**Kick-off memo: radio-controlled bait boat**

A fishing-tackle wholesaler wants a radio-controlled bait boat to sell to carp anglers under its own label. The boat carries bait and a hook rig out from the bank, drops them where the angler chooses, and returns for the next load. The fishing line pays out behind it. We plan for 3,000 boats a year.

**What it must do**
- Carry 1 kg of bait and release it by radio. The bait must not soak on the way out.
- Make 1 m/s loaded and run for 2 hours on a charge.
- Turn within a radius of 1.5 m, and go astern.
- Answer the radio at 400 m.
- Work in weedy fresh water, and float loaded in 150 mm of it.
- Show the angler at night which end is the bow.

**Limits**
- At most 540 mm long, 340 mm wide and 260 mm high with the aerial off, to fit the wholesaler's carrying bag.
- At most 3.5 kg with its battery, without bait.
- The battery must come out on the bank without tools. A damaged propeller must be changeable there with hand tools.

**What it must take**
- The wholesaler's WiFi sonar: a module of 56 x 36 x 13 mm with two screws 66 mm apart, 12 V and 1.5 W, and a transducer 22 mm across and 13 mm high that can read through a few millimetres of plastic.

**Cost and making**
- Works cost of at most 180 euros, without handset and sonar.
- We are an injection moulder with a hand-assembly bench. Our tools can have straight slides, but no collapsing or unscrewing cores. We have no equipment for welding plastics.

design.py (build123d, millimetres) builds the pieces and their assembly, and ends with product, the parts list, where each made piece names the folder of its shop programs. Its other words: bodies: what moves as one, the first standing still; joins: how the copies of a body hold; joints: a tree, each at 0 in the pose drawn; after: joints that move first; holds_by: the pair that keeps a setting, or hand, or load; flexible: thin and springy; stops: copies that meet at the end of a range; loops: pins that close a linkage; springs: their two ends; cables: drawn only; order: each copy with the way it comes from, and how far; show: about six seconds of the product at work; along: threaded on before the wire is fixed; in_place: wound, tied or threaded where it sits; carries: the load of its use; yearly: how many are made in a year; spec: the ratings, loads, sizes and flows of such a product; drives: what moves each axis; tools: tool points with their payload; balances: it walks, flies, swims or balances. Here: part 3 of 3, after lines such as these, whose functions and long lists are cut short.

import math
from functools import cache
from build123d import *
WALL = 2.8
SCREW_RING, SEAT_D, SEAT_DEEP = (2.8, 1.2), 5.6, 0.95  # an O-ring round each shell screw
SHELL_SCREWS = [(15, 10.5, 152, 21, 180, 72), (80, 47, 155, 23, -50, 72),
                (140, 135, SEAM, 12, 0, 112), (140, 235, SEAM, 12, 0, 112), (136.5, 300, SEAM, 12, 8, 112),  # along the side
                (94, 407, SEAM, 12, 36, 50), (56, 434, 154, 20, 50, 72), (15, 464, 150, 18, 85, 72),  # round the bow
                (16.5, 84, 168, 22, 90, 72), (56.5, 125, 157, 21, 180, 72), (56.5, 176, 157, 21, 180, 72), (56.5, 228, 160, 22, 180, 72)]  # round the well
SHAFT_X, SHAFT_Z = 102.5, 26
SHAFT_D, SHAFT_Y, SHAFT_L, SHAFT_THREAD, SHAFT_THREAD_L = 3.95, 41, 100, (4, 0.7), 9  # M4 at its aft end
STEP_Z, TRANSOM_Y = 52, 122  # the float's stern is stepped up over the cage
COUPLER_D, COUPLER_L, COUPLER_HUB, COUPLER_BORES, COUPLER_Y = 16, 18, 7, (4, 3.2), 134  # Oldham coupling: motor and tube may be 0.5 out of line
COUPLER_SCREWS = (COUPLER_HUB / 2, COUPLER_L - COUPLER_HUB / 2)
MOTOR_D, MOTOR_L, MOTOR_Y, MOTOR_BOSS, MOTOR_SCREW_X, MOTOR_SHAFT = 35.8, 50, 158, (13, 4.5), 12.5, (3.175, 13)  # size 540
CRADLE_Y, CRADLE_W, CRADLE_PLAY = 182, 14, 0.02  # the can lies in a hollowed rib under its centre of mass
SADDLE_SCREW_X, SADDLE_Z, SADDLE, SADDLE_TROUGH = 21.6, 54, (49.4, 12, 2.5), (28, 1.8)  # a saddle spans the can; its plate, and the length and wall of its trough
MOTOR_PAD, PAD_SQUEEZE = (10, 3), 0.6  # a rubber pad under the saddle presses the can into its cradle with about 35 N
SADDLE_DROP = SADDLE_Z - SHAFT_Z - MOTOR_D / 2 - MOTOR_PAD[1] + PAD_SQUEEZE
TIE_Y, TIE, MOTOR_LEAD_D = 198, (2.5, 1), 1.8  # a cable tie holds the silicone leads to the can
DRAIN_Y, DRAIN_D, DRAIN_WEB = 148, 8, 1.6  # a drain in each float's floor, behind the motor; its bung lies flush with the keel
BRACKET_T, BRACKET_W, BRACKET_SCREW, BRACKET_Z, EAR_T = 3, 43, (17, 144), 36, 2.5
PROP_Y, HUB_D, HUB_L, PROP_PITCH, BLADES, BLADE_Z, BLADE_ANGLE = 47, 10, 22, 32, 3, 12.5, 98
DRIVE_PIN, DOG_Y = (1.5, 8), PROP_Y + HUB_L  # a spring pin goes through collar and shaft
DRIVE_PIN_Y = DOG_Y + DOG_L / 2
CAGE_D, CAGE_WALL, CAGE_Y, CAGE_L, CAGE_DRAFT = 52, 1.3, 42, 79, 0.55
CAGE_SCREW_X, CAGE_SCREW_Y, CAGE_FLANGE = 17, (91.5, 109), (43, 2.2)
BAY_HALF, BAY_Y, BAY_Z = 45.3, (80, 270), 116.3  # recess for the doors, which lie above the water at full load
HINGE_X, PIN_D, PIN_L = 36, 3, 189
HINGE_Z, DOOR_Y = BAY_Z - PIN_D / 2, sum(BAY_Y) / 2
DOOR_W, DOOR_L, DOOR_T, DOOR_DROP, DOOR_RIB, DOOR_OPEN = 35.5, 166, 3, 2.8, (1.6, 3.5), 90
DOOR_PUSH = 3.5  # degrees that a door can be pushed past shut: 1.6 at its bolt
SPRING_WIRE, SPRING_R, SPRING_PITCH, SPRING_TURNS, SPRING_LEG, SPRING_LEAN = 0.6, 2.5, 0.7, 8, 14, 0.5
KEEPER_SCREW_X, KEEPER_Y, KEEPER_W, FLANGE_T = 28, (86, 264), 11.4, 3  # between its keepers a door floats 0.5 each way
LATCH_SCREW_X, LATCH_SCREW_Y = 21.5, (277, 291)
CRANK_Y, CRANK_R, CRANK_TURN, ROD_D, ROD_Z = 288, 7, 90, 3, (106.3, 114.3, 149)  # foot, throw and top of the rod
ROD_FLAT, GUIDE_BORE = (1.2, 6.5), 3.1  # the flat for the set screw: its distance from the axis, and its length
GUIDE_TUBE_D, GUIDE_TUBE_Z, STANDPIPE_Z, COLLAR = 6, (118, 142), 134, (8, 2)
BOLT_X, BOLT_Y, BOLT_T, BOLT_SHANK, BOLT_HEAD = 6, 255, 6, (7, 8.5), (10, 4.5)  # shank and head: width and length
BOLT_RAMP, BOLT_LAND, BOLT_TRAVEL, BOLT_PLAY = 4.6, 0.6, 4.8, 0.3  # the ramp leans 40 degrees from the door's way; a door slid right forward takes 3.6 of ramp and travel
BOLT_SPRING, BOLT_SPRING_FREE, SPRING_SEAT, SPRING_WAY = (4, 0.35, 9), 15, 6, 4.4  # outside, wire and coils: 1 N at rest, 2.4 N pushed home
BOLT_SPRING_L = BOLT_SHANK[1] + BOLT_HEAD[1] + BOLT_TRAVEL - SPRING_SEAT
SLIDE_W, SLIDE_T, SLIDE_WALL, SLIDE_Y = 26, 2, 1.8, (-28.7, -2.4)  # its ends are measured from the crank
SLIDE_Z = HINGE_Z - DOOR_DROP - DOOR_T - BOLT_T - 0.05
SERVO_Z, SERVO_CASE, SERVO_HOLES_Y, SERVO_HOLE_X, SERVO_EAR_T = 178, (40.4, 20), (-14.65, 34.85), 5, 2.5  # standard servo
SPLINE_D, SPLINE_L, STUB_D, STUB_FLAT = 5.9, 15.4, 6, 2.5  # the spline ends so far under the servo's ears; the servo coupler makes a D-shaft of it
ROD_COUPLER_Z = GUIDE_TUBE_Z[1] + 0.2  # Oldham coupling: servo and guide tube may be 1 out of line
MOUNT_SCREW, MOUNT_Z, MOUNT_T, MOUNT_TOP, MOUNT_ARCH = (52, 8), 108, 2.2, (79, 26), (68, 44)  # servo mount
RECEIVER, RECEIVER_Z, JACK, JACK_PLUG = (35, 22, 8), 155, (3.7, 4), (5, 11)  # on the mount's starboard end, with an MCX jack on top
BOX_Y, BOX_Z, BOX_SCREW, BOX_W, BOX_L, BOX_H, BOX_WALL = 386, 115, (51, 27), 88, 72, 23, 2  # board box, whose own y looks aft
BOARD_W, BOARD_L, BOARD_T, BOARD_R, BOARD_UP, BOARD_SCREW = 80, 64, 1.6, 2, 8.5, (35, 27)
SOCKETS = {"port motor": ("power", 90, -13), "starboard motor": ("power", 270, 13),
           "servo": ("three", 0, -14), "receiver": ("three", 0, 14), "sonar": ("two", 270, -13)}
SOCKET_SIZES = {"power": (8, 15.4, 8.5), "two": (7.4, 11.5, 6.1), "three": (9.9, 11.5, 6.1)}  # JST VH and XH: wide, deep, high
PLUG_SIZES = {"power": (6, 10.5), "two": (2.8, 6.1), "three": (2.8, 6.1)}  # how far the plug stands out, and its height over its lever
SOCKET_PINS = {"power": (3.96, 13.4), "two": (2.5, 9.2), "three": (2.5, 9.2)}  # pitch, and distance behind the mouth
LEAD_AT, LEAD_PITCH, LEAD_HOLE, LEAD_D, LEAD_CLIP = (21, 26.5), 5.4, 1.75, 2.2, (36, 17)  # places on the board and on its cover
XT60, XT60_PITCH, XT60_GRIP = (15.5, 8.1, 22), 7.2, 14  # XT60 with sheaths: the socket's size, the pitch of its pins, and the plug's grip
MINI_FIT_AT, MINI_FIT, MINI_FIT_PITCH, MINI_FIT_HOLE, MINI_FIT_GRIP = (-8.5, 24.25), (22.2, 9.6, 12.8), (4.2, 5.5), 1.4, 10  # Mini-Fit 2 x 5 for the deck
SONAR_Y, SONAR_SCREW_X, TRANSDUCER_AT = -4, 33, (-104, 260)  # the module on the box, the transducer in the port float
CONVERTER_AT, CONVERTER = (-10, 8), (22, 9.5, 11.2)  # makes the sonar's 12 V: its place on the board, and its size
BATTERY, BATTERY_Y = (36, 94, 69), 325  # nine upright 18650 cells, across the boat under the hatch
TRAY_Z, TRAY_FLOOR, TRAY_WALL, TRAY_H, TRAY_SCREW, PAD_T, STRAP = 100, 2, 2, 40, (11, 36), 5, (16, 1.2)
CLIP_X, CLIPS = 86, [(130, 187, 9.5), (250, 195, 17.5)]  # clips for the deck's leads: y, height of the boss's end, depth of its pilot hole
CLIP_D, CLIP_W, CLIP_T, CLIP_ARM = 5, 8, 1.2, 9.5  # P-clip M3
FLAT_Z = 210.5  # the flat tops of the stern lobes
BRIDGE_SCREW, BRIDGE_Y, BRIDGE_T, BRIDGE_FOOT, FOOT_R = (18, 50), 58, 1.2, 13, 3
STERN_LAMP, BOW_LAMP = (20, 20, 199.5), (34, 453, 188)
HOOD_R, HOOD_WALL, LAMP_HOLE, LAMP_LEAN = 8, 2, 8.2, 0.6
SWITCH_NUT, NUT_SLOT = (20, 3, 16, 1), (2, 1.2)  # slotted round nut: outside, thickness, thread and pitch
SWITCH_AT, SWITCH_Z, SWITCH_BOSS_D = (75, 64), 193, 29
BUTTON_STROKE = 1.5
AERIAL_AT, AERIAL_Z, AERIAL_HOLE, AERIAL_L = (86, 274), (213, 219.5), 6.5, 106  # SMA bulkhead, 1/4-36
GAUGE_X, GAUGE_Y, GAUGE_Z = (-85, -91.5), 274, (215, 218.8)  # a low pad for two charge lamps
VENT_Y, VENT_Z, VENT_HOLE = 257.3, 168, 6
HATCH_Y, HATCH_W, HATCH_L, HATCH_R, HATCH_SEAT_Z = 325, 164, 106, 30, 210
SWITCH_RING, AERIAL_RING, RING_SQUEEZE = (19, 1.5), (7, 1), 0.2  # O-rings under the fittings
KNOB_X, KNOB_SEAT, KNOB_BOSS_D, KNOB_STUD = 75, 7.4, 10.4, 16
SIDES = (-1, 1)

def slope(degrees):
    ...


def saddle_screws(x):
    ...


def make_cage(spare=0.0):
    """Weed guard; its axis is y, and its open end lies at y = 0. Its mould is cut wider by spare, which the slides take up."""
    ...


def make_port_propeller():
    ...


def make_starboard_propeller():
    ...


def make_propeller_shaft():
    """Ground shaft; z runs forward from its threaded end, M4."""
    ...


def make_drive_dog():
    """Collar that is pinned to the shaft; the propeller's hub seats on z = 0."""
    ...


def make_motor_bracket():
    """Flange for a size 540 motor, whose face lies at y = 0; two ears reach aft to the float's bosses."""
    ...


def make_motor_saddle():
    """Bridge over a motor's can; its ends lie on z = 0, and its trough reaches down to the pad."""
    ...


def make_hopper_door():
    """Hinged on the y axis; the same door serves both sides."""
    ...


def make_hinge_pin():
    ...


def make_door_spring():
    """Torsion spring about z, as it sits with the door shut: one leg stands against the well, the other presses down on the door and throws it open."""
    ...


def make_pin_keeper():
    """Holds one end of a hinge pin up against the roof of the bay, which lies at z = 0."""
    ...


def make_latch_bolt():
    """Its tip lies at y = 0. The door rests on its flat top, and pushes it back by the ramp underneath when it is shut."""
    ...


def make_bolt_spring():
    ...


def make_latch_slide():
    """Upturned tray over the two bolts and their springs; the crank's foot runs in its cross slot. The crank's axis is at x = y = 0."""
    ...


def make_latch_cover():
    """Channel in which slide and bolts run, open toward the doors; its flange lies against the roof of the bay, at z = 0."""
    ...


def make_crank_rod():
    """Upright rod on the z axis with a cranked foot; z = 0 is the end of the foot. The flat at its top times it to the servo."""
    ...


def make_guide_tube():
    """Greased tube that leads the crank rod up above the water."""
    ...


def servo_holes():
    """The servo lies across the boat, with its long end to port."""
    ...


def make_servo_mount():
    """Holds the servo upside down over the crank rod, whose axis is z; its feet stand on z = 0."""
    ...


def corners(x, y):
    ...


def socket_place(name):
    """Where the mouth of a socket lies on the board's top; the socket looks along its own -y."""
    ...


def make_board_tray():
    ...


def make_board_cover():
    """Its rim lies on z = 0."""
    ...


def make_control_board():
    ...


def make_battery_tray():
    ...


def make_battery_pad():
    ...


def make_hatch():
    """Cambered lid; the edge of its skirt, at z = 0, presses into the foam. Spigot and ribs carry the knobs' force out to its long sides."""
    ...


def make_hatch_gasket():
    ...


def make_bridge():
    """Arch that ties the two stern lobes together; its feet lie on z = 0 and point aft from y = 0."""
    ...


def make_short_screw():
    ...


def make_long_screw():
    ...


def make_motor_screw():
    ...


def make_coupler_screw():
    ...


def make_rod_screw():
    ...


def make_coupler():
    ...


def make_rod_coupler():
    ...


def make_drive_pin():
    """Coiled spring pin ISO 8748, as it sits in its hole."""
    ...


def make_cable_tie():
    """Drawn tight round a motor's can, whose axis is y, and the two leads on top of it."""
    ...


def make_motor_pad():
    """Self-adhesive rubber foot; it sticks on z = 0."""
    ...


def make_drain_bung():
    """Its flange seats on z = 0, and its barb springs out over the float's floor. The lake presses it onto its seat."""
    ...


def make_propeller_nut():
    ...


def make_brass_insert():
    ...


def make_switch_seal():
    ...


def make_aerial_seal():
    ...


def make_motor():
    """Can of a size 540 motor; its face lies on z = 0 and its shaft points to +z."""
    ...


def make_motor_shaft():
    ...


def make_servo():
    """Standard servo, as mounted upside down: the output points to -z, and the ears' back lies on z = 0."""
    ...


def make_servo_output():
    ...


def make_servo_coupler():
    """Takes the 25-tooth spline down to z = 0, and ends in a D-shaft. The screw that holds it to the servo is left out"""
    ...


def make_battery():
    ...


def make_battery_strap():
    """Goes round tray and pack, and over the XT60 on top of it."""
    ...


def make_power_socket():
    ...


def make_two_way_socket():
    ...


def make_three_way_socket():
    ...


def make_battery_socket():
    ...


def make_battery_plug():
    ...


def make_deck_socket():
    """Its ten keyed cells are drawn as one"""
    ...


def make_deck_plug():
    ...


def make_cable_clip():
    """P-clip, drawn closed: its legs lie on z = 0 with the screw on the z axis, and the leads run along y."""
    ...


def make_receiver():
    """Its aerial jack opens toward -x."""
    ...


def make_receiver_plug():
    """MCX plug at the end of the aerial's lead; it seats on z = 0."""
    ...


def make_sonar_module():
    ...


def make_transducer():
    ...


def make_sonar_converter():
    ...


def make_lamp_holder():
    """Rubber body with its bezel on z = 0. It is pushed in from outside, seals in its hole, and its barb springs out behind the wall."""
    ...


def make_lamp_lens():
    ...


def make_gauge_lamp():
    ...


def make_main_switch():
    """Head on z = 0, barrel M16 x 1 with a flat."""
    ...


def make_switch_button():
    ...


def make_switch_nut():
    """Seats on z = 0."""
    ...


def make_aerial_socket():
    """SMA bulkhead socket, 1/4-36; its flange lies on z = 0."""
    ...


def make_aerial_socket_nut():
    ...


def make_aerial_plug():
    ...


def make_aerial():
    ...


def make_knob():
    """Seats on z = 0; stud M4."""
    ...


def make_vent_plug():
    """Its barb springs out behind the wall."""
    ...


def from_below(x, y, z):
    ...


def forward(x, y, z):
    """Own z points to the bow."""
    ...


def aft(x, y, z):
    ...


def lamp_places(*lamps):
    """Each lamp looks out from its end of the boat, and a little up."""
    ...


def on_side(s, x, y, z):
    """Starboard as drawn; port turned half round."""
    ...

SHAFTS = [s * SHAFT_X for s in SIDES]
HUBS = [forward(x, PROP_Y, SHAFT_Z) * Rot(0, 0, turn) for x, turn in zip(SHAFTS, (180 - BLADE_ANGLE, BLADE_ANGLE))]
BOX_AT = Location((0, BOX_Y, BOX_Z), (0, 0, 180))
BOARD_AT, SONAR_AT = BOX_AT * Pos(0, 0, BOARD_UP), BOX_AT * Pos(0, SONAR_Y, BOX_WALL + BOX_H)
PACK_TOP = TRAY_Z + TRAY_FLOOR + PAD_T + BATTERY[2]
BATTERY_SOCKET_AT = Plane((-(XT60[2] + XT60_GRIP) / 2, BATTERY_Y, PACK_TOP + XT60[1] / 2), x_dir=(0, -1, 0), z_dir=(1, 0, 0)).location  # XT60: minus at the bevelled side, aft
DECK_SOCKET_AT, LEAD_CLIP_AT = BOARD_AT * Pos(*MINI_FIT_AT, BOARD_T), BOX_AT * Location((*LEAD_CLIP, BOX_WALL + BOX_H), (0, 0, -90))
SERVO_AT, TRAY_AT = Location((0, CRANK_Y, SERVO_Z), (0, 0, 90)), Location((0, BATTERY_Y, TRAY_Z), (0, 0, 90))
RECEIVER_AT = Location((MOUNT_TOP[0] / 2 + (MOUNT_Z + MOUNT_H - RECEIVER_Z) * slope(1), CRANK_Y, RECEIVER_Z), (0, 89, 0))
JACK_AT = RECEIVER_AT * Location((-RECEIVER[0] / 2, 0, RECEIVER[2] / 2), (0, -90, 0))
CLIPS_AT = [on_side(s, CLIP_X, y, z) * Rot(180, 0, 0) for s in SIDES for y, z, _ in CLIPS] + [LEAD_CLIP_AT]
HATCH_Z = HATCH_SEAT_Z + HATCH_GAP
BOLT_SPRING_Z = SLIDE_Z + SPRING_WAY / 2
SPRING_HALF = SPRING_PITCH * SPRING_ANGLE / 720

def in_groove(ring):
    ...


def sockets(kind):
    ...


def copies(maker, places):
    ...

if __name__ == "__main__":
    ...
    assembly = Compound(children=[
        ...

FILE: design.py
        *copies(make_propeller_shaft, [hub * Pos(0, 0, SHAFT_Y - PROP_Y) for hub in HUBS]),  # Propeller shaft
        *copies(make_drive_dog, [hub * Pos(0, 0, HUB_L) for hub in HUBS]),  # Drive dog
        *copies(make_drive_pin, [hub * Location((-DRIVE_PIN[1] / 2, 0, DRIVE_PIN_Y - PROP_Y), (0, 90, 0)) for hub in HUBS]),  # Drive pin
        *copies(make_coupler, [forward(x, COUPLER_Y, SHAFT_Z) for x in SHAFTS]),  # Coupler
        *copies(make_coupler_screw, [Pos(x, COUPLER_Y + y, SHAFT_Z + d / 2 + 6) for y, d in zip(COUPLER_SCREWS, (SHAFT_D, MOTOR_SHAFT[0])) for x in SHAFTS]),  # Coupler screw, thread lock
        *copies(make_motor, [aft(x, MOTOR_Y, SHAFT_Z) for x in SHAFTS]),  # Motor
        *copies(make_motor_shaft, [aft(x, MOTOR_Y, SHAFT_Z) for x in SHAFTS]),  # Motor shaft
        *copies(make_motor_bracket, [Pos(x, MOTOR_Y, SHAFT_Z) for x in SHAFTS]),  # Motor bracket
        *copies(make_motor_screw, [aft(x + s * MOTOR_SCREW_X, MOTOR_Y - BRACKET_T, SHAFT_Z) for x in SHAFTS for s in SIDES]),  # Motor screw, thread lock
        *copies(make_cable_tie, [Pos(x, TIE_Y, SHAFT_Z) for x in SHAFTS]),  # Cable tie
        *copies(make_short_screw, [Pos(x + s * BRACKET_SCREW[0], BRACKET_SCREW[1], BRACKET_Z + EAR_T) for x in SHAFTS for s in SIDES]),  # Bracket screw

        *copies(make_motor_saddle, [Pos(x, CRADLE_Y, SADDLE_Z) for x in SHAFTS]),  # Motor saddle
        *copies(make_motor_pad, [Pos(x, CRADLE_Y, SADDLE_Z - SADDLE_DROP) for x in SHAFTS]),  # Motor pad
        *copies(make_short_screw, [Pos(*at, SADDLE_Z + SADDLE[2]) for x in SHAFTS for at in saddle_screws(x)]),  # Saddle screw
        *copies(make_drain_bung, [Pos(x, DRAIN_Y, WALL - DRAIN_WEB) for x in SHAFTS]),  # Drain bung
        HUBS[0] * make_port_propeller(),  # Port propeller-1
        HUBS[1] * make_starboard_propeller(),  # Starboard propeller-1
        *copies(make_propeller_nut, [aft(x, PROP_Y, SHAFT_Z) for x in SHAFTS]),  # Propeller nut
        *copies(make_cage, [Pos(x, CAGE_Y, SHAFT_Z) for x in SHAFTS]),  # Weed cage
        *copies(make_short_screw, [from_below(x + s * CAGE_SCREW_X, y, STEP_Z - CAGE_FLANGE[1] - 0.06) for x in SHAFTS for s in SIDES for y in CAGE_SCREW_Y]),  # Cage screw
        *copies(make_hopper_door, [on_side(s, HINGE_X, DOOR_Y, HINGE_Z) for s in SIDES]),  # Hopper door
        *copies(make_hinge_pin, [forward(s * HINGE_X, DOOR_Y - PIN_L / 2, HINGE_Z) for s in SIDES]),  # Hinge pin
        *copies(make_door_spring, [on_side(s, HINGE_X, DOOR_Y, HINGE_Z) * aft(0, SPRING_HALF, 0) for s in SIDES]),  # Door spring
        *copies(make_pin_keeper, [on_side(s, HINGE_X, y, BAY_Z) for s in SIDES for y in KEEPER_Y]),  # Pin keeper
        *copies(make_short_screw, [from_below(s * KEEPER_SCREW_X, y, BAY_Z - FLANGE_T) for s in SIDES for y in KEEPER_Y]),  # Keeper screw
        Pos(0, CRANK_Y, SLIDE_Z) * make_latch_slide(),  # Latch slide-1
        *copies(make_latch_bolt, [Pos(s * BOLT_X, BOLT_Y, SLIDE_Z) for s in SIDES]),  # Latch bolt
        *copies(make_bolt_spring, [forward(s * BOLT_X, BOLT_Y + SPRING_SEAT, BOLT_SPRING_Z) for s in SIDES]),  # Bolt spring
        Pos(0, CRANK_Y, BAY_Z) * make_latch_cover(),  # Latch cover-1
        *copies(make_short_screw, [from_below(s * LATCH_SCREW_X, y, BAY_Z - FLANGE_T) for s in SIDES for y in LATCH_SCREW_Y]),  # Latch screw
        Pos(0, CRANK_Y, ROD_Z[0]) * make_crank_rod(),  # Crank rod-1
        Pos(0, CRANK_Y, GUIDE_TUBE_Z[0]) * make_guide_tube(),  # Guide tube-1
        Pos(0, CRANK_Y, MOUNT_Z) * make_servo_mount(),  # Servo mount-1
        *copies(make_short_screw, [Pos(x, CRANK_Y + y, MOUNT_Z + EAR_T) for x, y in corners(*MOUNT_SCREW)]),  # Mount screw
        SERVO_AT * make_servo(),  # Servo-1
        SERVO_AT * make_servo_output(),  # Servo output-1
        Pos(0, CRANK_Y, SERVO_Z - SPLINE_L) * make_servo_coupler(),  # Servo coupler-1
        Location((0, CRANK_Y, ROD_COUPLER_Z), (0, 0, 180)) * make_rod_coupler(),  # Rod coupler-1
        *copies(make_rod_screw, [forward(0, CRANK_Y + flat + 4, ROD_COUPLER_Z + z) for flat, z in zip((ROD_FLAT[0], STUB_FLAT), COUPLER_SCREWS)]),  # Rod screw, thread lock
        *copies(make_short_screw, [Pos(x, CRANK_Y + y, SERVO_Z) for x, y in servo_holes()]),  # Servo screw
        RECEIVER_AT * make_receiver(),  # Receiver-1
        JACK_AT * make_receiver_plug(),  # Receiver plug-1
        BOX_AT * make_board_tray(),  # Board tray-1
        BOARD_AT * make_control_board(),  # Control board-1
        *copies(make_power_socket, sockets("power")),  # Power socket
        *copies(make_two_way_socket, sockets("two")),  # Two-way socket
        *copies(make_three_way_socket, sockets("three")),  # Three-way socket
        BATTERY_SOCKET_AT * make_battery_socket(),  # Battery socket-1
        BATTERY_SOCKET_AT * make_battery_plug(),  # Battery plug-1
        DECK_SOCKET_AT * make_deck_socket(),  # Deck socket-1
        DECK_SOCKET_AT * make_deck_plug(),  # Deck plug-1
        BOARD_AT * Pos(*CONVERTER_AT, BOARD_T) * make_sonar_converter(),  # Sonar converter-1
        *copies(make_short_screw, [BOARD_AT * Pos(x, y, BOARD_T) for x, y in corners(*BOARD_SCREW)]),  # Board screw
        BOX_AT * Pos(0, 0, BOX_WALL) * make_board_cover(),  # Board cover-1
        *copies(make_long_screw, [BOX_AT * Pos(x, y, 2 * BOX_WALL) for x, y in corners(*BOX_SCREW)]),  # Box screw
        SONAR_AT * make_sonar_module(),  # Sonar module-1
        *copies(make_short_screw, [SONAR_AT * Pos(s * SONAR_SCREW_X, 0, EAR_T) for s in SIDES]),  # Sonar screw
        Pos(*TRANSDUCER_AT, WALL) * make_transducer(),  # Sonar transducer-1
        TRAY_AT * make_battery_tray(),  # Battery tray-1
        *copies(make_short_screw, [TRAY_AT * Pos(x, y, TRAY_FLOOR) for x, y in corners(*TRAY_SCREW)]),  # Tray screw
        TRAY_AT * Pos(0, 0, TRAY_FLOOR) * make_battery_pad(),  # Battery pad-1
        TRAY_AT * Pos(0, 0, TRAY_FLOOR + PAD_T) * make_battery(),  # Battery-1
        TRAY_AT * make_battery_strap(),  # Battery strap-1
        *copies(make_cable_clip, CLIPS_AT),  # Cable clip
        *copies(make_short_screw, [place * Pos(0, 0, 2 * CLIP_T) for place in CLIPS_AT]),  # Clip screw
        Pos(0, BRIDGE_Y, FLAT_Z) * make_bridge(),  # Bridge-1
        *copies(make_short_screw, [Pos(s * BRIDGE_SCREW[0], BRIDGE_SCREW[1], FLAT_Z + BRIDGE_T) for s in SIDES]),  # Bridge screw
        *copies(make_lamp_holder, lamp_places(STERN_LAMP)),  # Stern lamp
        *copies(make_lamp_lens, lamp_places(STERN_LAMP)),  # Stern lamp lens
        *copies(make_lamp_holder, lamp_places(BOW_LAMP)),  # Bow lamp
        *copies(make_lamp_lens, lamp_places(BOW_LAMP)),  # Bow lamp lens
        *copies(make_gauge_lamp, [Pos(x, GAUGE_Y, GAUGE_Z[0] - 1) for x in GAUGE_X]),  # Gauge lamp
        Pos(*SWITCH_AT, SWITCH_Z) * make_main_switch(),  # Main switch-1
        Pos(*SWITCH_AT, SWITCH_Z) * make_switch_button(),  # Switch button-1
        Pos(*SWITCH_AT, SWITCH_Z) * in_groove(SWITCH_RING) * make_switch_seal(),  # Switch seal-1
        from_below(*SWITCH_AT, SWITCH_Z - WALL) * make_switch_nut(),  # Switch nut-1
        Pos(*AERIAL_AT, AERIAL_Z[1]) * make_aerial_socket(),  # Aerial socket-1
        Pos(*AERIAL_AT, AERIAL_Z[1]) * in_groove(AERIAL_RING) * make_aerial_seal(),  # Aerial seal-1
        Pos(*AERIAL_AT, AERIAL_Z[1]) * make_aerial_socket_nut(),  # Aerial socket nut-1
        Pos(*AERIAL_AT, AERIAL_Z[1]) * make_aerial_plug(),  # Aerial plug-1
        Pos(*AERIAL_AT, AERIAL_Z[1]) * Rot(0, 0, -120) * make_aerial(),  # Aerial-1
        aft(0, VENT_Y - 0.04, VENT_Z) * make_vent_plug(),  # Vent plug-1
        *copies(make_brass_insert, [Pos(s * KNOB_X, HATCH_Y, HATCH_SEAT_Z) for s in SIDES]),  # Brass insert
        Pos(0, HATCH_Y, HATCH_SEAT_Z) * make_hatch_gasket(),  # Hatch gasket-1
        Pos(0, HATCH_Y, HATCH_Z) * make_hatch(),  # Hatch-1
        *copies(make_knob, [Pos(s * KNOB_X, HATCH_Y, HATCH_Z + KNOB_SEAT) for s in SIDES]),  # Hatch knob
    ])


# ---- The product

X, Y, Z = [1, 0, 0], [0, 1, 0], [0, 0, 1]
PORT, AFT, DOWN = [-1, 0, 0], [0, -1, 0], [0, 0, -1]
BLACK, SATIN = "#1e1e20 plastic", "#38383b plastic"
MOTOR = "brushed DC motor 540, 12 V, 6500 rpm, 0.03 N m, with suppression capacitors"
SERVO = "hobby servo standard 40 g, waterproof, with potentiometer, 0.4 N m"
SWITCH = "panel push button 16 mm, latching, head 24, IP67, 10 A"
AERIAL = "whip antenna 2.4 GHz, 3 dBi, SMA plug"
COUPLER_SCREW, ROD_SCREW, MOTOR_SCREW = (f"{name} screw, thread lock" for name in ("Coupler", "Rod", "Motor"))
STERN_LIGHT, BOW_LIGHT = (f"push-in LED lamp in a rubber grommet, hole 8.2, 12 V {kind}, IP67" for kind in ("0.25 W, blue", "0.5 W, white"))
SHELL_COUNT = 2 * len(SHELL_SCREWS)
PAIR, TRIPLE, VH, XH = ("red", "black"), ("brown", "red", "orange"), SOCKET_PINS["power"][0], SOCKET_PINS["two"][0]


def made(name, material, finish, **more):
    return {name: {"folder": name.lower().replace(" ", "_"), "material": material, "finish": finish, **more}}


def unit(name, sold_as, material, finish, grams, *threads):
    return {name: {"bought": sold_as, "material": material, "finish": finish, "grams": grams, **({"threads": list(threads)} if threads else {})}}


def thread(male, d, pitch, z0, z1, x=0):
    return {"male": male, "d": d, "pitch": pitch, "from": [x, 0, z0], "to": [x, 0, z1]}


def tapped_hubs(bores):
    return [{"male": False, "d": 3, "pitch": 0.5, "from": [0, -COUPLER_D / 2, z], "to": [0, -d / 2, z]} for z, d in zip(COUPLER_SCREWS, bores)]


def standard(size, *names, material="stainless steel 304", finish="stainless steel"):
    return {name: {"bought": size, "material": material, "finish": finish} for name in names}


def some(name, *numbers):
    return [f"{name}-{n}" for n in numbers]


def first(name, count):
    return some(name, *range(1, count + 1))


def put(names, way=None, travel=20):
    return {"put": [names] if isinstance(names, str) else names, **({"from": way, "travel": travel} if way else {})}


def group(name, *steps):
    return {"group": name, "steps": list(steps)}


def station(place, at, way):
    """A point of a piece that stands at place, and a direction there."""
    return list((place * Pos(*at)).position), list((place * Pos(*way)).position - place.position)


def plug(name):
    """The point at which a lead enters its plug, and its way in."""
    kind = SOCKETS[name][0]
    return station(BOARD_AT * socket_place(name), (0, -PLUG_SIZES[kind][0], SOCKET_SIZES[kind][2] / 2), Y)


def into_deck_plug(s, column, z):
    """A pair comes across from the side s at height z, and drops into one of the deck plug's five columns, counted from the middle of the boat."""
    (x, y, top), _ = station(DECK_SOCKET_AT, ((2 - column) * MINI_FIT_PITCH[0], 0, MINI_FIT[2] + MINI_FIT_GRIP), DOWN)
    return ((x + s * 16, y + 8, z), (-s, 0, -0.6)), ((x, y, top), DOWN)


def under_deck(s, up):
    """The way of a pair through the clips on the side s, and round the hatch's opening; up: how far above the clips' middle it lies."""
    x, (aft_clip, fore_clip) = s * (CLIP_X - CLIP_ARM), [(y, z - CLIP_D / 2 - CLIP_T + up) for y, z, _ in CLIPS]
    return [*[((x, y, z), Y) for y, z in (aft_clip, (210, aft_clip[1]), fore_clip, (335, fore_clip[1] - 2))], ((s * 54, 374, 188 + up), (-s, 0.2, 0))]


def cable(d, finish, *stations):
    return {"d": d, "finish": finish, "through": [["hull", list(at), list(way)] for at, way in stations]}


def cores(d, colours, ends, *stations, sheath="plastic"):
    """Cores side by side along one way. ends: how far apart they are at its first and last point."""
    offsets, side = [], Vector(X)
    for pitch, (_, way) in zip([ends[0], *[d + 0.1] * (len(stations) - 2), ends[1]], stations):
        level = Vector(way).cross(Vector(Z))
        if level.length > 0.3:
            side = level.normalized() * math.copysign(1, level.dot(side) + 1e-6)
        offsets.append(side * pitch)
    return [cable(d, f"{colour} {sheath}", *[(Vector(*at) + offset * (k - (len(colours) - 1) / 2), way) for (at, way), offset in zip(stations, offsets)])
            for k, colour in enumerate(colours)]


def side_cables(s, side):
    motor_end, on_can = MOTOR_Y + MOTOR_L + 4, SHAFT_Z + (MOTOR_D + MOTOR_LEAD_D) / 2 + 0.05
    return [*cores(MOTOR_LEAD_D, PAIR, (23.6, VH), ((s * SHAFT_X, motor_end, SHAFT_Z + 1.8), (0, 0.3, 1)), ((s * SHAFT_X, motor_end - 5, on_can + 0.5), AFT),
                   ((s * SHAFT_X, TIE_Y, on_can), AFT), ((s * SHAFT_X, TIE_Y - 8, on_can + 9), Z), ((s * 94, 200, 102), (-s * 0.4, 1, 0.4)),
                   ((s * 76, 262, 112), Y), ((s * 72, 370, 125), Y), plug(f"{side} motor"), sheath="rubber"),
            *cores(1.1, ("blue", "black")[::s], (XH, DECK_ROWS), ((s * STERN_LAMP[0], STERN_LAMP[1] + 14, STERN_LAMP[2]), Y), ((s * 40, 62, 184), (s * 0.6, 0.8, -0.4)),
                   ((s * 63, 90, 177), (s * 0.6, 0.8, 0)), *under_deck(s, 1.4), *into_deck_plug(s, 3, 178)),
            *cores(1.1, ("white", "black")[::s], (XH, DECK_ROWS), ((s * BOW_LAMP[0], BOW_LAMP[1] - 14, BOW_LAMP[2]), AFT), ((s * 44, 400, 184), AFT), *into_deck_plug(s, 4, 174))]


def drive_steps(n, side):
    """The tube goes in up to its flange, and the shaft from astern; washer, coupler and motor are threaded on from ahead, and the saddle holds the motor down."""
    def from_ahead(name, far):
        return {"put": [name], "path": [[0, far, 0], [0, 0, 145]]}

    return [group(f"{side} tube", put(f"Stern tube-{n}"), put(f"Aft bush-{n}", AFT, 12), put(f"Shaft seal-{n}", Y, 15), put(f"Shaft bush-{n}", Y, 12)),
            put(f"@{side} tube", AFT, 70),
            group(f"{side} shaft", put(f"Propeller shaft-{n}"), put(f"Drive dog-{n}", Y, 80), put(f"Drive pin-{n}", list(HUBS[n - 1].x_axis.direction), 10)),
            put(f"@{side} shaft", AFT, 105), from_ahead(f"Thrust washer-{n}", 9), from_ahead(f"Coupler-{n}", 9), put(some(COUPLER_SCREW, n), Z, 10),
            group(f"{side} motor", put([f"Motor-{n}", f"Motor shaft-{n}"]), put(f"Motor bracket-{n}", AFT, 20), put(some(MOTOR_SCREW, 2 * n - 1, 2 * n), AFT, 25),
                  {"put": [f"Cable tie-{n}"], "in_place": "tied"}),
            from_ahead(f"@{side} motor", 9), put(some("Bracket screw", 2 * n - 1, 2 * n), Z, 15), put(some(COUPLER_SCREW, n + 2), Z, 10),
            group(f"{side} saddle", put(f"Motor saddle-{n}"), put(f"Motor pad-{n}", DOWN, 5)), put(f"@{side} saddle", Z, 105), put(some("Saddle screw", 2 * n - 1, 2 * n), Z, 15),
            put(f"Drain bung-{n}", DOWN, 10)]


def door_steps(n, side):
    return [group(f"{side} door", put(f"Hopper door-{n}"), put(f"Door spring-{n}", Z, 10), put(f"Hinge pin-{n}", AFT, PIN_L)),
            put(f"@{side} door", DOWN, 45), put(some("Pin keeper", 2 * n - 1, 2 * n), DOWN, 30), put(some("Keeper screw", 2 * n - 1, 2 * n), DOWN, 30)]


def propeller_steps(n, side):
    return [put(f"{side.capitalize()} propeller-1", AFT, 35), put(f"Propeller nut-{n}", AFT, 10),
            put(f"Weed cage-{n}", AFT, 85), put(some("Cage screw", *range(4 * n - 3, 4 * n + 1)), DOWN, 65)]


def sealed(parts, ring, way, travel):
    """A fitting gets its O-ring, then goes into the deck."""
    return [group(parts[0], put(parts), put(ring, [-c for c in way], travel)), put(f"@{parts[0]}", way, travel)]


def lamp_steps(name, way):
    return [put([f"{name}-{n}", f"{name} lens-{n}"], [0, way, slope(LAMP_LEAN)], 25) for n in (1, 2)]


def door_spring(n, s):
    rise = SPRING_LEG * slope(SPRING_LEAN)
    return {"copy": f"Door spring-{n}",
            "from": ["hull", [s * (HINGE_X + SPRING_R + rise), DOOR_Y - s * SPRING_HALF, HINGE_Z + SPRING_LEG]],
            "to": [f"{NAMES[n - 1]} door", [s * (HINGE_X - SPRING_LEG), DOOR_Y + s * SPRING_HALF, HINGE_Z - SPRING_R]]}


def bolt_spring(n, s):
    seat = BOLT_Y + SPRING_SEAT
    return {"copy": f"Bolt spring-{n}", "from": [f"{NAMES[n - 1]} bolt", [s * BOLT_X, seat, BOLT_SPRING_Z]], "to": ["latch", [s * BOLT_X, seat + BOLT_SPRING_L, BOLT_SPRING_Z]]}


NAMES = ("port", "starboard")
BOTH = list(zip((1, 2), SIDES, NAMES))
SOCKET_COPIES = [*first("Power socket", 2), "Two-way socket-1", *first("Three-way socket", 2), "Deck socket-1"]
DECK_ROWS = MINI_FIT_PITCH[1]

product = {
    "name": "Radio-controlled catamaran bait boat",
    "yearly": 3000,
    "pieces": {
        **made("Hull", "ABS", BLACK), **made("Deck", "ABS", SATIN), **made("Hatch", "ABS", BLACK),
        **made("Hatch gasket", "foam", "black foam"), **made("Battery pad", "foam", "black foam"),
        **made("Bridge", "stainless steel 304", "black paint"),
        **made("Weed cage", "PA6-GF30", BLACK), **made("Port propeller", "PA6-GF30", BLACK), **made("Starboard propeller", "PA6-GF30", BLACK),
        **made("Propeller shaft", "stainless steel 316", "stainless steel", threads=[thread(True, *SHAFT_THREAD, 0, SHAFT_THREAD_L)]),
        **made("Drive dog", "sintered stainless steel", "stainless steel"), **made("Stern tube", "brass C360", "brass"), **made("Motor bracket", "PA6-GF30", BLACK),
        **made("Motor saddle", "PA6-GF30", BLACK),
        **made("Hopper door", "ABS", BLACK), **made("Hinge pin", "stainless spring steel 301", "stainless steel"),
        **made("Door spring", "stainless spring steel 301", "stainless steel", flexible=True), **made("Pin keeper", "ABS", BLACK),
        **made("Latch slide", "acetal (POM)", BLACK), **made("Latch cover", "ABS", BLACK),
        **made("Latch bolt", "acetal (POM)", BLACK), **made("Bolt spring", "stainless steel 304", "stainless steel"),
        **made("Crank rod", "stainless steel 304", "stainless steel"), **made("Guide tube", "brass C360", "brass"), **made("Servo mount", "ABS", BLACK),
        **made("Board tray", "ABS", BLACK), **made("Board cover", "ABS", BLACK), **made("Control board", "FR4", "green"), **made("Battery tray", "ABS", BLACK),
        **standard("TAPPING 2.9x13", "Shell screw", "Box screw"),
        **standard("TAPPING 2.9x9.5", "Bracket screw", "Cage screw", "Keeper screw", "Latch screw", "Mount screw", "Servo screw", "Board screw", "Sonar screw", "Tray screw",
                   "Bridge screw", "Clip screw", "Saddle screw"),
        **standard("ISO7045 M3x6", MOTOR_SCREW), **standard("ISO4026 M3x6", COUPLER_SCREW), **standard("ISO4026 M3x4", ROD_SCREW), **standard("ISO10511 M4", "Propeller nut"),
        **standard("INSERT M4x6", "Brass insert", material="brass", finish="brass"),
        **unit("Drive pin", "coiled spring pin ISO 8748 1.5 x 8, heavy duty, stainless", "stainless spring steel 301", "stainless steel", 0.1),
        **unit("Coupler", "Oldham coupling 16 x 18, bores 4 and 3.175, 0.7 N m", "aluminium", "aluminium", 7, *tapped_hubs(COUPLER_BORES)),
        **unit("Rod coupler", "Oldham coupling 16 x 18, bores 3 and 6, 0.7 N m", "aluminium", "aluminium", 7, *tapped_hubs((ROD_D, STUB_D))),
        **unit("Seam gasket", "sponge strip 2 x 3, 1890 long, closed-cell silicone, 50 kPa at 25 %", "silicone foam", "black foam", 4),
        **unit("Drain bung", "blind grommet with pull tab, hole 8, panel 1.6, EPDM", "rubber EPDM", "black rubber", 0.6),
        "Motor pad": {"bought": "FOOT {:g}x{:g}".format(*MOTOR_PAD), "material": "rubber EPDM", "finish": "black rubber"},
        **unit("Cable clip", "nylon P-clip 5 mm, 8 wide, M3, black", "pa6", "black plastic", 0.5),
        "Cable tie": {"bought": "cable tie 2.5 x 160, nylon, 80 N", "material": "pa66", "finish": "black plastic", "grams": 0.45, "flexible": True},
        **{name: {"bought": "ORING {:g}x{:g}".format(*ring), "material": "rubber EPDM", "finish": "black rubber"}
           for name, ring in (("Screw seal", SCREW_RING), ("Switch seal", SWITCH_RING), ("Aerial seal", AERIAL_RING))},
        **unit("Aft bush", "flanged plain bush 4 x 8 x 8, flange 12 x 2, plastic, for running under water", "pps, with solid lubricant", "black plastic", 0.6),
        **unit("Shaft bush", "sintered bronze bush 4 x 8 x 8", "sintered bronze SINT-A50, oil-soaked", "bronze", 2),
        **unit("Shaft seal", "rotary shaft seal 4 x 8 x 3, NBR", "rubber NBR", "black rubber", 0.2),
        **unit("Thrust washer", "ptfe washer M4, carbon-filled, 4.3 x 9 x 0.8", "PTFE", "black plastic", 0.1),
        **unit("Motor", MOTOR, "steel", "zinc steel", 158, *[thread(False, 3, 0.5, 0, -3.5, s * MOTOR_SCREW_X) for s in SIDES]),
        **unit("Motor shaft", MOTOR, "steel", "steel", 1),
        **unit("Servo", SERVO, "pa6, glass-filled", "black plastic", 39), **unit("Servo output", SERVO, "brass", "brass", 1.2),
        **unit("Servo coupler", "servo shaft coupler, 25-tooth spline to 6 mm D-shaft", "aluminium", "aluminium", 1.5),
        **unit("Battery", "lithium-ion battery pack 3S3P, 11.1 V 10.5 Ah, with protection board and thermistor", "cells in pvc sleeve", "blue plastic", 455),
        "Battery strap": {"bought": "hook-and-loop strap 16 x 300", "material": "fabric", "finish": "black fabric", "grams": 3, "flexible": True},
        **unit("Power socket", "JST VH side-entry socket with keyed plug, 2 way, 10 A", "pa66", "white plastic", 1.4),
        **unit("Two-way socket", "JST XH side-entry socket with keyed plug, 2 way, 3 A", "pa66", "white plastic", 0.6),
        **unit("Three-way socket", "JST XH side-entry socket with keyed plug, 3 way, 3 A", "pa66", "white plastic", 0.8),
        **unit("Battery socket", "XT60 cable socket with sheath, 30 A", "pa66", "yellow plastic", 4), **unit("Battery plug", "XT60 plug with sheath, 30 A", "pa66", "yellow plastic", 4),
        **unit("Deck socket", "Mini-Fit header, upright, 10 way, 13 A", "pa66", "white plastic", 3.5),
        **unit("Deck plug", "Mini-Fit plug with latch, 10 way, 13 A", "pa66", "white plastic", 4),
        **unit("Receiver", "radio receiver 2.4 GHz, 5 V, serial output, 500 m", "abs", "dark grey plastic", 9), **unit("Receiver plug", "MCX plug, straight", "brass", "gold", 1.2),
        **unit("Sonar module", "WiFi sonar module 12 V 1.5 W", "abs", "dark grey plastic", 35),
        **unit("Sonar transducer", "sonar transducer 200 kHz, in-hull", "abs", "black plastic", 18),
        **unit("Sonar converter", "DC-DC converter SIP-8, 9 to 18 V in, 12 V 2 W out", "epoxy", "black plastic", 5),
        **unit("Stern lamp", STERN_LIGHT, "rubber EPDM", "black rubber", 1.5), **unit("Stern lamp lens", STERN_LIGHT, "pc", "#1446e6 plastic", 0.3),
        **unit("Bow lamp", BOW_LIGHT, "rubber EPDM", "black rubber", 1.5), **unit("Bow lamp lens", BOW_LIGHT, "pc", "clear", 0.3),
        **standard("LED 3", "Gauge lamp", material="epoxy", finish="clear"),
        **unit("Main switch", SWITCH, "stainless steel", "stainless steel", 22, thread(True, 16, 1, 0, -15)), **unit("Switch button", SWITCH, "stainless steel", "stainless steel", 3),
        **unit("Switch nut", "slotted round panel nut M16x1, 20 wide, 3 thick, brass", "brass", "nickel", 3.07, thread(False, *SWITCH_NUT[2:], 0, SWITCH_NUT[1])),
        **unit("Aerial socket", "SMA bulkhead socket 1/4-36 with O-ring", "brass", "gold", 4, thread(True, 6.35, 0.706, 0, -11), thread(True, 6.35, 0.706, 1.6, 7)),
        **unit("Aerial socket nut", "panel nut 1/4-36", "brass", "gold", 0.5, thread(False, 6.35, 0.706, -6.5, -8.5)),
        **unit("Aerial plug", AERIAL, "brass", "gold", 1, thread(False, 6.35, 0.706, 2, 7)), **unit("Aerial", AERIAL, "tpe over copper", "black plastic", 7),
        **unit("Vent plug", "membrane vent, push-in, 6 mm, IP67", "TPE", "black rubber", 0.4),
        **unit("Hatch knob", "knurled knob 12 mm with stainless stud M4 x 16", "pa6 on stainless steel", "black plastic", 3, thread(True, 4, 0.7, 0, -KNOB_STUD)),
    },
    "bodies": {
        "hull": ["Hull-1"],
        **{f"{side} shaft": [f"Propeller shaft-{n}", f"Coupler-{n}", f"Motor shaft-{n}", f"{side.capitalize()} propeller-1", f"Drive pin-{n}", f"Propeller nut-{n}",
                             f"Drive dog-{n}", *some(COUPLER_SCREW, n, n + 2), f"Thrust washer-{n}"] for n, _, side in BOTH},
        **{f"{side} door": [f"Hopper door-{n}"] for n, _, side in BOTH},
        "crank": ["Servo output-1", "Servo coupler-1", "Rod coupler-1", *first(ROD_SCREW, 2), "Crank rod-1"],
        "latch": ["Latch slide-1"],
        **{f"{side} bolt": [f"Latch bolt-{n}"] for n, _, side in BOTH},
        "button": ["Switch button-1"],
    },
    "joins": [
        *[join for n, _, side in BOTH for join in (
            [f"Stern tube-{n}", "Hull-1", "glue"], [f"Aft bush-{n}", f"Stern tube-{n}", "press"], [f"Shaft bush-{n}", f"Stern tube-{n}", "press"],
            [f"Shaft seal-{n}", f"Stern tube-{n}", "press"], [f"Drive pin-{n}", f"Propeller shaft-{n}", "press"], [f"Drive pin-{n}", f"Drive dog-{n}", "press"],
            [f"Cable tie-{n}", f"Motor-{n}", "tie"], [f"Gauge lamp-{n}", "Deck-1", "glue"],
            [f"Motor pad-{n}", f"Motor saddle-{n}", "glue"], [f"Drain bung-{n}", "Hull-1", "press"],
            [f"Brass insert-{n}", "Deck-1", "press"],  # knurled and melted in
            [f"Stern lamp-{n}", "Deck-1", "press"], [f"Bow lamp-{n}", "Deck-1", "press"],
            [f"Stern lamp lens-{n}", f"Stern lamp-{n}", "press"], [f"Bow lamp lens-{n}", f"Bow lamp-{n}", "press"])],  # potted in by the lamp's maker
        ["Battery strap-1", "Battery-1", "tie"], ["Battery strap-1", "Battery tray-1", "tie"], ["Battery strap-1", "Battery socket-1", "tie"],  # closed by hook and loop
        ["Battery pad-1", "Battery tray-1", "glue"],
        ["Guide tube-1", "Hull-1", "glue"], ["Sonar transducer-1", "Hull-1", "glue"], ["Hatch gasket-1", "Deck-1", "glue"], ["Vent plug-1", "Deck-1", "press"],
        ["Receiver-1", "Servo mount-1", "glue"],  # by foam tape
        ["Servo coupler-1", "Servo output-1", "press"],  # pushed onto the 25-tooth spline
        *[[name, "Control board-1", "solder"] for name in SOCKET_COPIES],  # a side-entry socket is drawn with its plug, which pulls out
        ["Sonar converter-1", "Control board-1", "solder"],
        ["Battery plug-1", "Battery socket-1", "press"], ["Receiver plug-1", "Receiver-1", "press"],  # held by their sprung contacts
        ["Deck plug-1", "Deck socket-1", "snap"],
    ],
    "joints": [
        *[{"name": f"{side} propeller", "type": "hinge", "on": "hull", "moves": f"{side} shaft", "at": [s * SHAFT_X, PROP_Y, SHAFT_Z], "axis": [0, s, 0]} for _, s, side in BOTH],
        {"name": "release", "type": "hinge", "on": "hull", "moves": "crank", "at": [0, CRANK_Y, ROD_COUPLER_Z], "axis": Z, "range": [0, CRANK_TURN]},
        {"name": "latch", "type": "slide", "on": "hull", "moves": "latch", "at": [0, CRANK_Y, SLIDE_Z], "axis": Y, "range": [0, CRANK_R]},
        *[{"name": f"{side} bolt", "type": "slide", "on": "latch", "moves": f"{side} bolt", "at": [s * BOLT_X, BOLT_Y + SPRING_SEAT, BOLT_SPRING_Z], "axis": Y,
           "range": [0, BOLT_TRAVEL]} for _, s, side in BOTH],
        # The servo draws the bolts and the doors spring open. By hand each is pushed shut until it clicks, with the boat on or off.
        *[{"name": f"{side} door", "type": "hinge", "on": "hull", "moves": f"{side} door", "at": [s * HINGE_X, DOOR_Y, HINGE_Z], "axis": [0, -s, 0], "range": [-DOOR_PUSH, DOOR_OPEN],
           "after": {"release": CRANK_TURN}, "holds_by": [f"Latch bolt-{n}", f"Hopper door-{n}"]} for n, s, side in BOTH],
        {"name": "power", "type": "slide", "on": "hull", "moves": "button", "at": [*SWITCH_AT, SWITCH_Z], "axis": DOWN, "range": [0, BUTTON_STROKE],
         "holds_by": ["Main switch-1", "Switch button-1"]},
    ],
    "loops": [{"between": ["latch", "crank"], "type": "slot", "along": X, "at": [0, CRANK_Y - CRANK_R, SLIDE_Z + BOLT_T + BOLT_PLAY + SLIDE_T / 2], "axis": Z}],
    "stops": [*[{"joint": f"{side} door", "at": at, "between": [f"Hopper door-{n}", "Hull-1"]} for n, _, side in BOTH for at in (-DOOR_PUSH, DOOR_OPEN)],
              *[{"joint": f"{side} bolt", "at": at, "between": [f"Latch bolt-{n}", "Latch slide-1"]} for n, _, side in BOTH for at in (0, BOLT_TRAVEL)]],
    "springs": [spring(n, s) for spring in (door_spring, bolt_spring) for n, s, _ in BOTH],
    # At full throttle, 4750 rpm, each propeller takes 0.025 N m and gives about 4.5 N; 1 m/s loaded asks about 60 % of that. The latch asks 0.04 N m of the servo.
    "drives": [*[{"joint": f"{side} propeller", "by": [f"Motor-{n}", f"Motor shaft-{n}"], "rated": 0.03, "peak": 0.05, "speed": 27000} for n, _, side in BOTH],
               {"joint": "release", "by": ["Servo-1", "Servo output-1"], "rated": 0.13, "peak": 0.4, "speed": 315}],
    "tools": [{"on": "Hull-1", "at": [0, DOOR_Y, 137], "payload_kg": 1}],
    "balances": True,  # it floats
    "carries": [{"on": first("Hopper door", 2), "newtons": 10}],

    # Supply rails
    #   11.1 V, 4 A at full throttle, 7 A at the drivers' limit: one pack -> XT60 on a flying lead -> 10 A fuse -> deck plug -> main switch -> deck plug -> board.
    #     The pack lifts out through the hatch, to be changed or charged. The main switch cuts every load, the drives too.
    #   5 V, 1.5 A: step-down converter on the board, for controller, receiver and servo.
    #   12 V, 2 W: converter on the board, for the sonar module. It takes 9 to 18 V; the pack gives 12.6 V when full and about 9 V when empty.
    # Loads
    #   Each motor, 1.8 A at full throttle: its own H-bridge of 0.2 ohm, limited to 3.2 A; two silicone leads (VH).
    #     A shunt carries the winding's current only while its bridge is on, so a peak detector holds it for the controller: 0.55 V an ampere at any duty, 1.7 V at a stall.
    #     The controller stops a motor that draws over 2.6 A for 3 s, or over 1.5 A under half throttle (weed). After five minutes over 1.2 A (cruising speed)
    #     it folds the current back to that, so that a can sheds 4 W at most in the long run. It stops both when the signal is lost.
    #   Servo, 1 A at stall: 5 V and a pulse output; servo lead (XH).   Receiver: 5 V and the serial input (XH); coaxial lead (MCX) to the aerial.
    #   Stern and bow lamps, 0.12 A: coloured cores on 11.1 V (deck plug 9 and 10), black ones on one low-side switch (4 and 5).   Gauge lamps: two outputs of the controller.
    #   Sonar module, 0.13 A: 12 V (XH, red on pin 1); its own lead to the transducer.
    # The leads of switch and lamps are clipped under the deck and end in the deck plug. That and the aerial's plug go in through the hatch, once the shells are shut.
    "cables": [
        *side_cables(-1, "port"), *side_cables(1, "starboard"),
        *cores(LEAD_D, PAIR, (VH, XT60_PITCH), ((42, BATTERY_Y, PACK_TOP), Z), ((48, BATTERY_Y, 192), (0.6, 0, 1)), ((42, BATTERY_Y, 204), PORT), ((32, BATTERY_Y, 192), (-0.2, 0, -1)),
               station(BATTERY_SOCKET_AT, (0, 0, XT60[2] + XT60_GRIP), DOWN), sheath="rubber"),
        *cores(LEAD_D, PAIR[::-1], (LEAD_PITCH, XT60_PITCH), station(BOARD_AT, (*LEAD_AT, BOARD_T), Z), station(LEAD_CLIP_AT, (-CLIP_ARM, -CLIP_W / 2, CLIP_D / 2 + CLIP_T), Y),
               station(LEAD_CLIP_AT, (-CLIP_ARM, CLIP_W / 2, CLIP_D / 2 + CLIP_T), Y), ((-66, 346, 154), (-0.6, -1, 0.6)), ((-62, 328, 174), (0.8, -0.4, 0.8)),
               station(BATTERY_SOCKET_AT, (0, 0, 0), Z), sheath="rubber"),
        *cores(2.2, ("red", "red"), (7, DECK_ROWS), ((*SWITCH_AT, SWITCH_Z - 30), DOWN), ((75, 77, 150), Y), ((76, 102, 170), (0, 1, 1)), *under_deck(1, -0.5), *into_deck_plug(1, 0, 182)),
        *[core for k, x in enumerate(GAUGE_X) for core in cores(1, ("green", "black"), (2, DECK_ROWS), ((x, GAUGE_Y, GAUGE_Z[0] - 5), DOWN), ((x, 292, 196 - 2 * k), Y),
                                                                *under_deck(-1, -1.5 * k)[-2:], *into_deck_plug(-1, 1 + k, 182 + 2 * k))],
        *cores(1.1, TRIPLE, (1.2, XH), station(SERVO_AT, (0, (sum(SERVO_HOLES_Y) - SERVO_CASE[0]) / 2, 22), AFT), ((26, 278, 194), (0, -1, -0.6)), ((30, 270, 165), DOWN),
               ((48, 269, 138), X), ((64, 300, 134), Y), ((60, 405, 142), Y), ((32, 436, 132), PORT), plug("servo")),
        *cores(1.1, TRIPLE, (XH, XH), station(RECEIVER_AT, (RECEIVER[0] / 2, 0, RECEIVER[2] / 2), X), ((54, 296, 126), (0.6, 1, 0)), ((58, 345, 140), Y), ((54, 408, 147), Y),
               ((4, 440, 135), PORT), plug("receiver")),
        *cores(1.1, PAIR[::-1], (XH, XH), station(SONAR_AT, (-28, 11, 7), PORT), ((52, 376, 137), DOWN), plug("sonar")),
        cable(1.2, "grey plastic", ((*AERIAL_AT, AERIAL_Z[1] - 16), DOWN), ((76, 280, 195), PORT), ((54, 288, 199), PORT), station(JACK_AT, (0, 0, JACK_PLUG[1]), DOWN)),
        cable(2.2, "black rubber", ((*TRANSDUCER_AT, WALL + 13), Z), ((-108, 282, 30), (0, 1, 0.4)), ((-106, 316, 60), (0.1, 0.5, 1)), ((-88, 366, 130), (0.4, 1, 0.6)),
              station(SONAR_AT, (28, -11, 7), PORT)),
    ],
    "order": [
        put("Hull-1"),
        *[step for n, _, side in BOTH for step in drive_steps(n, side)],
        put("Guide tube-1", Z, 45), put("Servo mount-1", Z, 45), put(first("Mount screw", 4), Z, 15), put("Receiver-1", X, 5),
        group("servo", put(["Servo-1", "Servo output-1"]), put("Servo coupler-1", DOWN, 8), put("Rod coupler-1", DOWN, 10), put(some(ROD_SCREW, 2), Y, 10)),
        put("@servo", Z, 40), put(first("Servo screw", 4), Z, 15), put("Crank rod-1", DOWN, 70), put(some(ROD_SCREW, 1), Y, 60),
        *[step for n, _, side in BOTH for step in door_steps(n, side)],
        group("latch", put("Latch slide-1"), put(first("Latch bolt", 2), DOWN, 10), put(first("Bolt spring", 2), DOWN, 10), put("Latch cover-1", DOWN, 20)),
        put("@latch", DOWN, 35), put(first("Latch screw", 4), DOWN, 35),
        put("Sonar transducer-1", Z, 145), put("Battery tray-1", Z, 60), put(first("Tray screw", 4), Z, 50), put("Battery pad-1", Z, 50),
        group("board", put("Control board-1"), put([*SOCKET_COPIES, "Sonar converter-1"], Z, 10)),
        group("board on tray", put("Board tray-1"), put("@board", Z, 10), put(first("Board screw", 4), Z, 15)),
        group("cover", put("Board cover-1"), put("Sonar module-1", Z, 5), put(first("Sonar screw", 2), Z, 15)),
        put("@board on tray", Z, 45), put("@cover", Z, 45), put(first("Box screw", 4), Z, 18), put("Cable clip-5", Z, 10), put("Clip screw-5", Z, 15),
        group("deck", put("Deck-1"), put(first("Brass insert", 2), Z, 10), *lamp_steps("Stern lamp", -1), *lamp_steps("Bow lamp", 1),
              put(first("Gauge lamp", 2), DOWN, 20), *sealed(["Main switch-1", "Switch button-1"], "Switch seal-1", Z, 40), put("Switch nut-1", DOWN, 50),
              *sealed(["Aerial socket-1"], "Aerial seal-1", Z, 20), put("Aerial socket nut-1", DOWN, 20), put("Vent plug-1", AFT, 12),
              put(first("Cable clip", 4), DOWN, 55), put(first("Clip screw", 4), DOWN, 60),
              put("Bridge-1", Z, 10), put(first("Bridge screw", 2), Z, 15), put("Hatch gasket-1", Z, 10)),
        put("Seam gasket-1", Z, 20), put(first("Screw seal", SHELL_COUNT), Z, 10), put("@deck", Z, 80), put(first("Shell screw", SHELL_COUNT), DOWN, 90),
        *[step for n, _, side in BOTH for step in propeller_steps(n, side)],
        put(["Deck plug-1", "Receiver plug-1"], Z, 90), put("Battery-1", Z, 115),
        group("battery lead", put("Battery socket-1"), put("Battery plug-1", X, 10)), put("@battery lead", Z, 45), {"put": ["Battery strap-1"], "in_place": "tied"},
        put("Hatch-1", Z, 20), put(first("Hatch knob", 2), Z, 22), put(["Aerial plug-1", "Aerial-1"], Z, 10),
    ],
    "show": [
        {"move": {"power": BUTTON_STROKE}, "seconds": 0.2},
        {"light": True, "seconds": 0.2},
        {"move": {"port propeller": 1080, "starboard propeller": 1080}, "seconds": 1.6, "steady": True},
        {"move": {"port propeller": 1620, "starboard propeller": 540}, "seconds": 0.9, "steady": True},
        {"move": {"release": CRANK_TURN}, "seconds": 0.5},
        {"move": {"port door": DOOR_OPEN, "starboard door": DOOR_OPEN}, "seconds": 0.6},
        {"move": {"release": 0}, "seconds": 0.5},
        {"move": {"port propeller": 2880, "starboard propeller": 1800}, "seconds": 1.8, "steady": True},
    ],
    "spec": {"size": [300, 480, 326], "grams": 3000, "volts": 11.1, "watts": 48, "run_hours": 2,
             "work": [{"drive": "release", "by": "motor", "out": "latch", "travel": CRANK_R, "newtons": 5, "rated": 400}]},
}
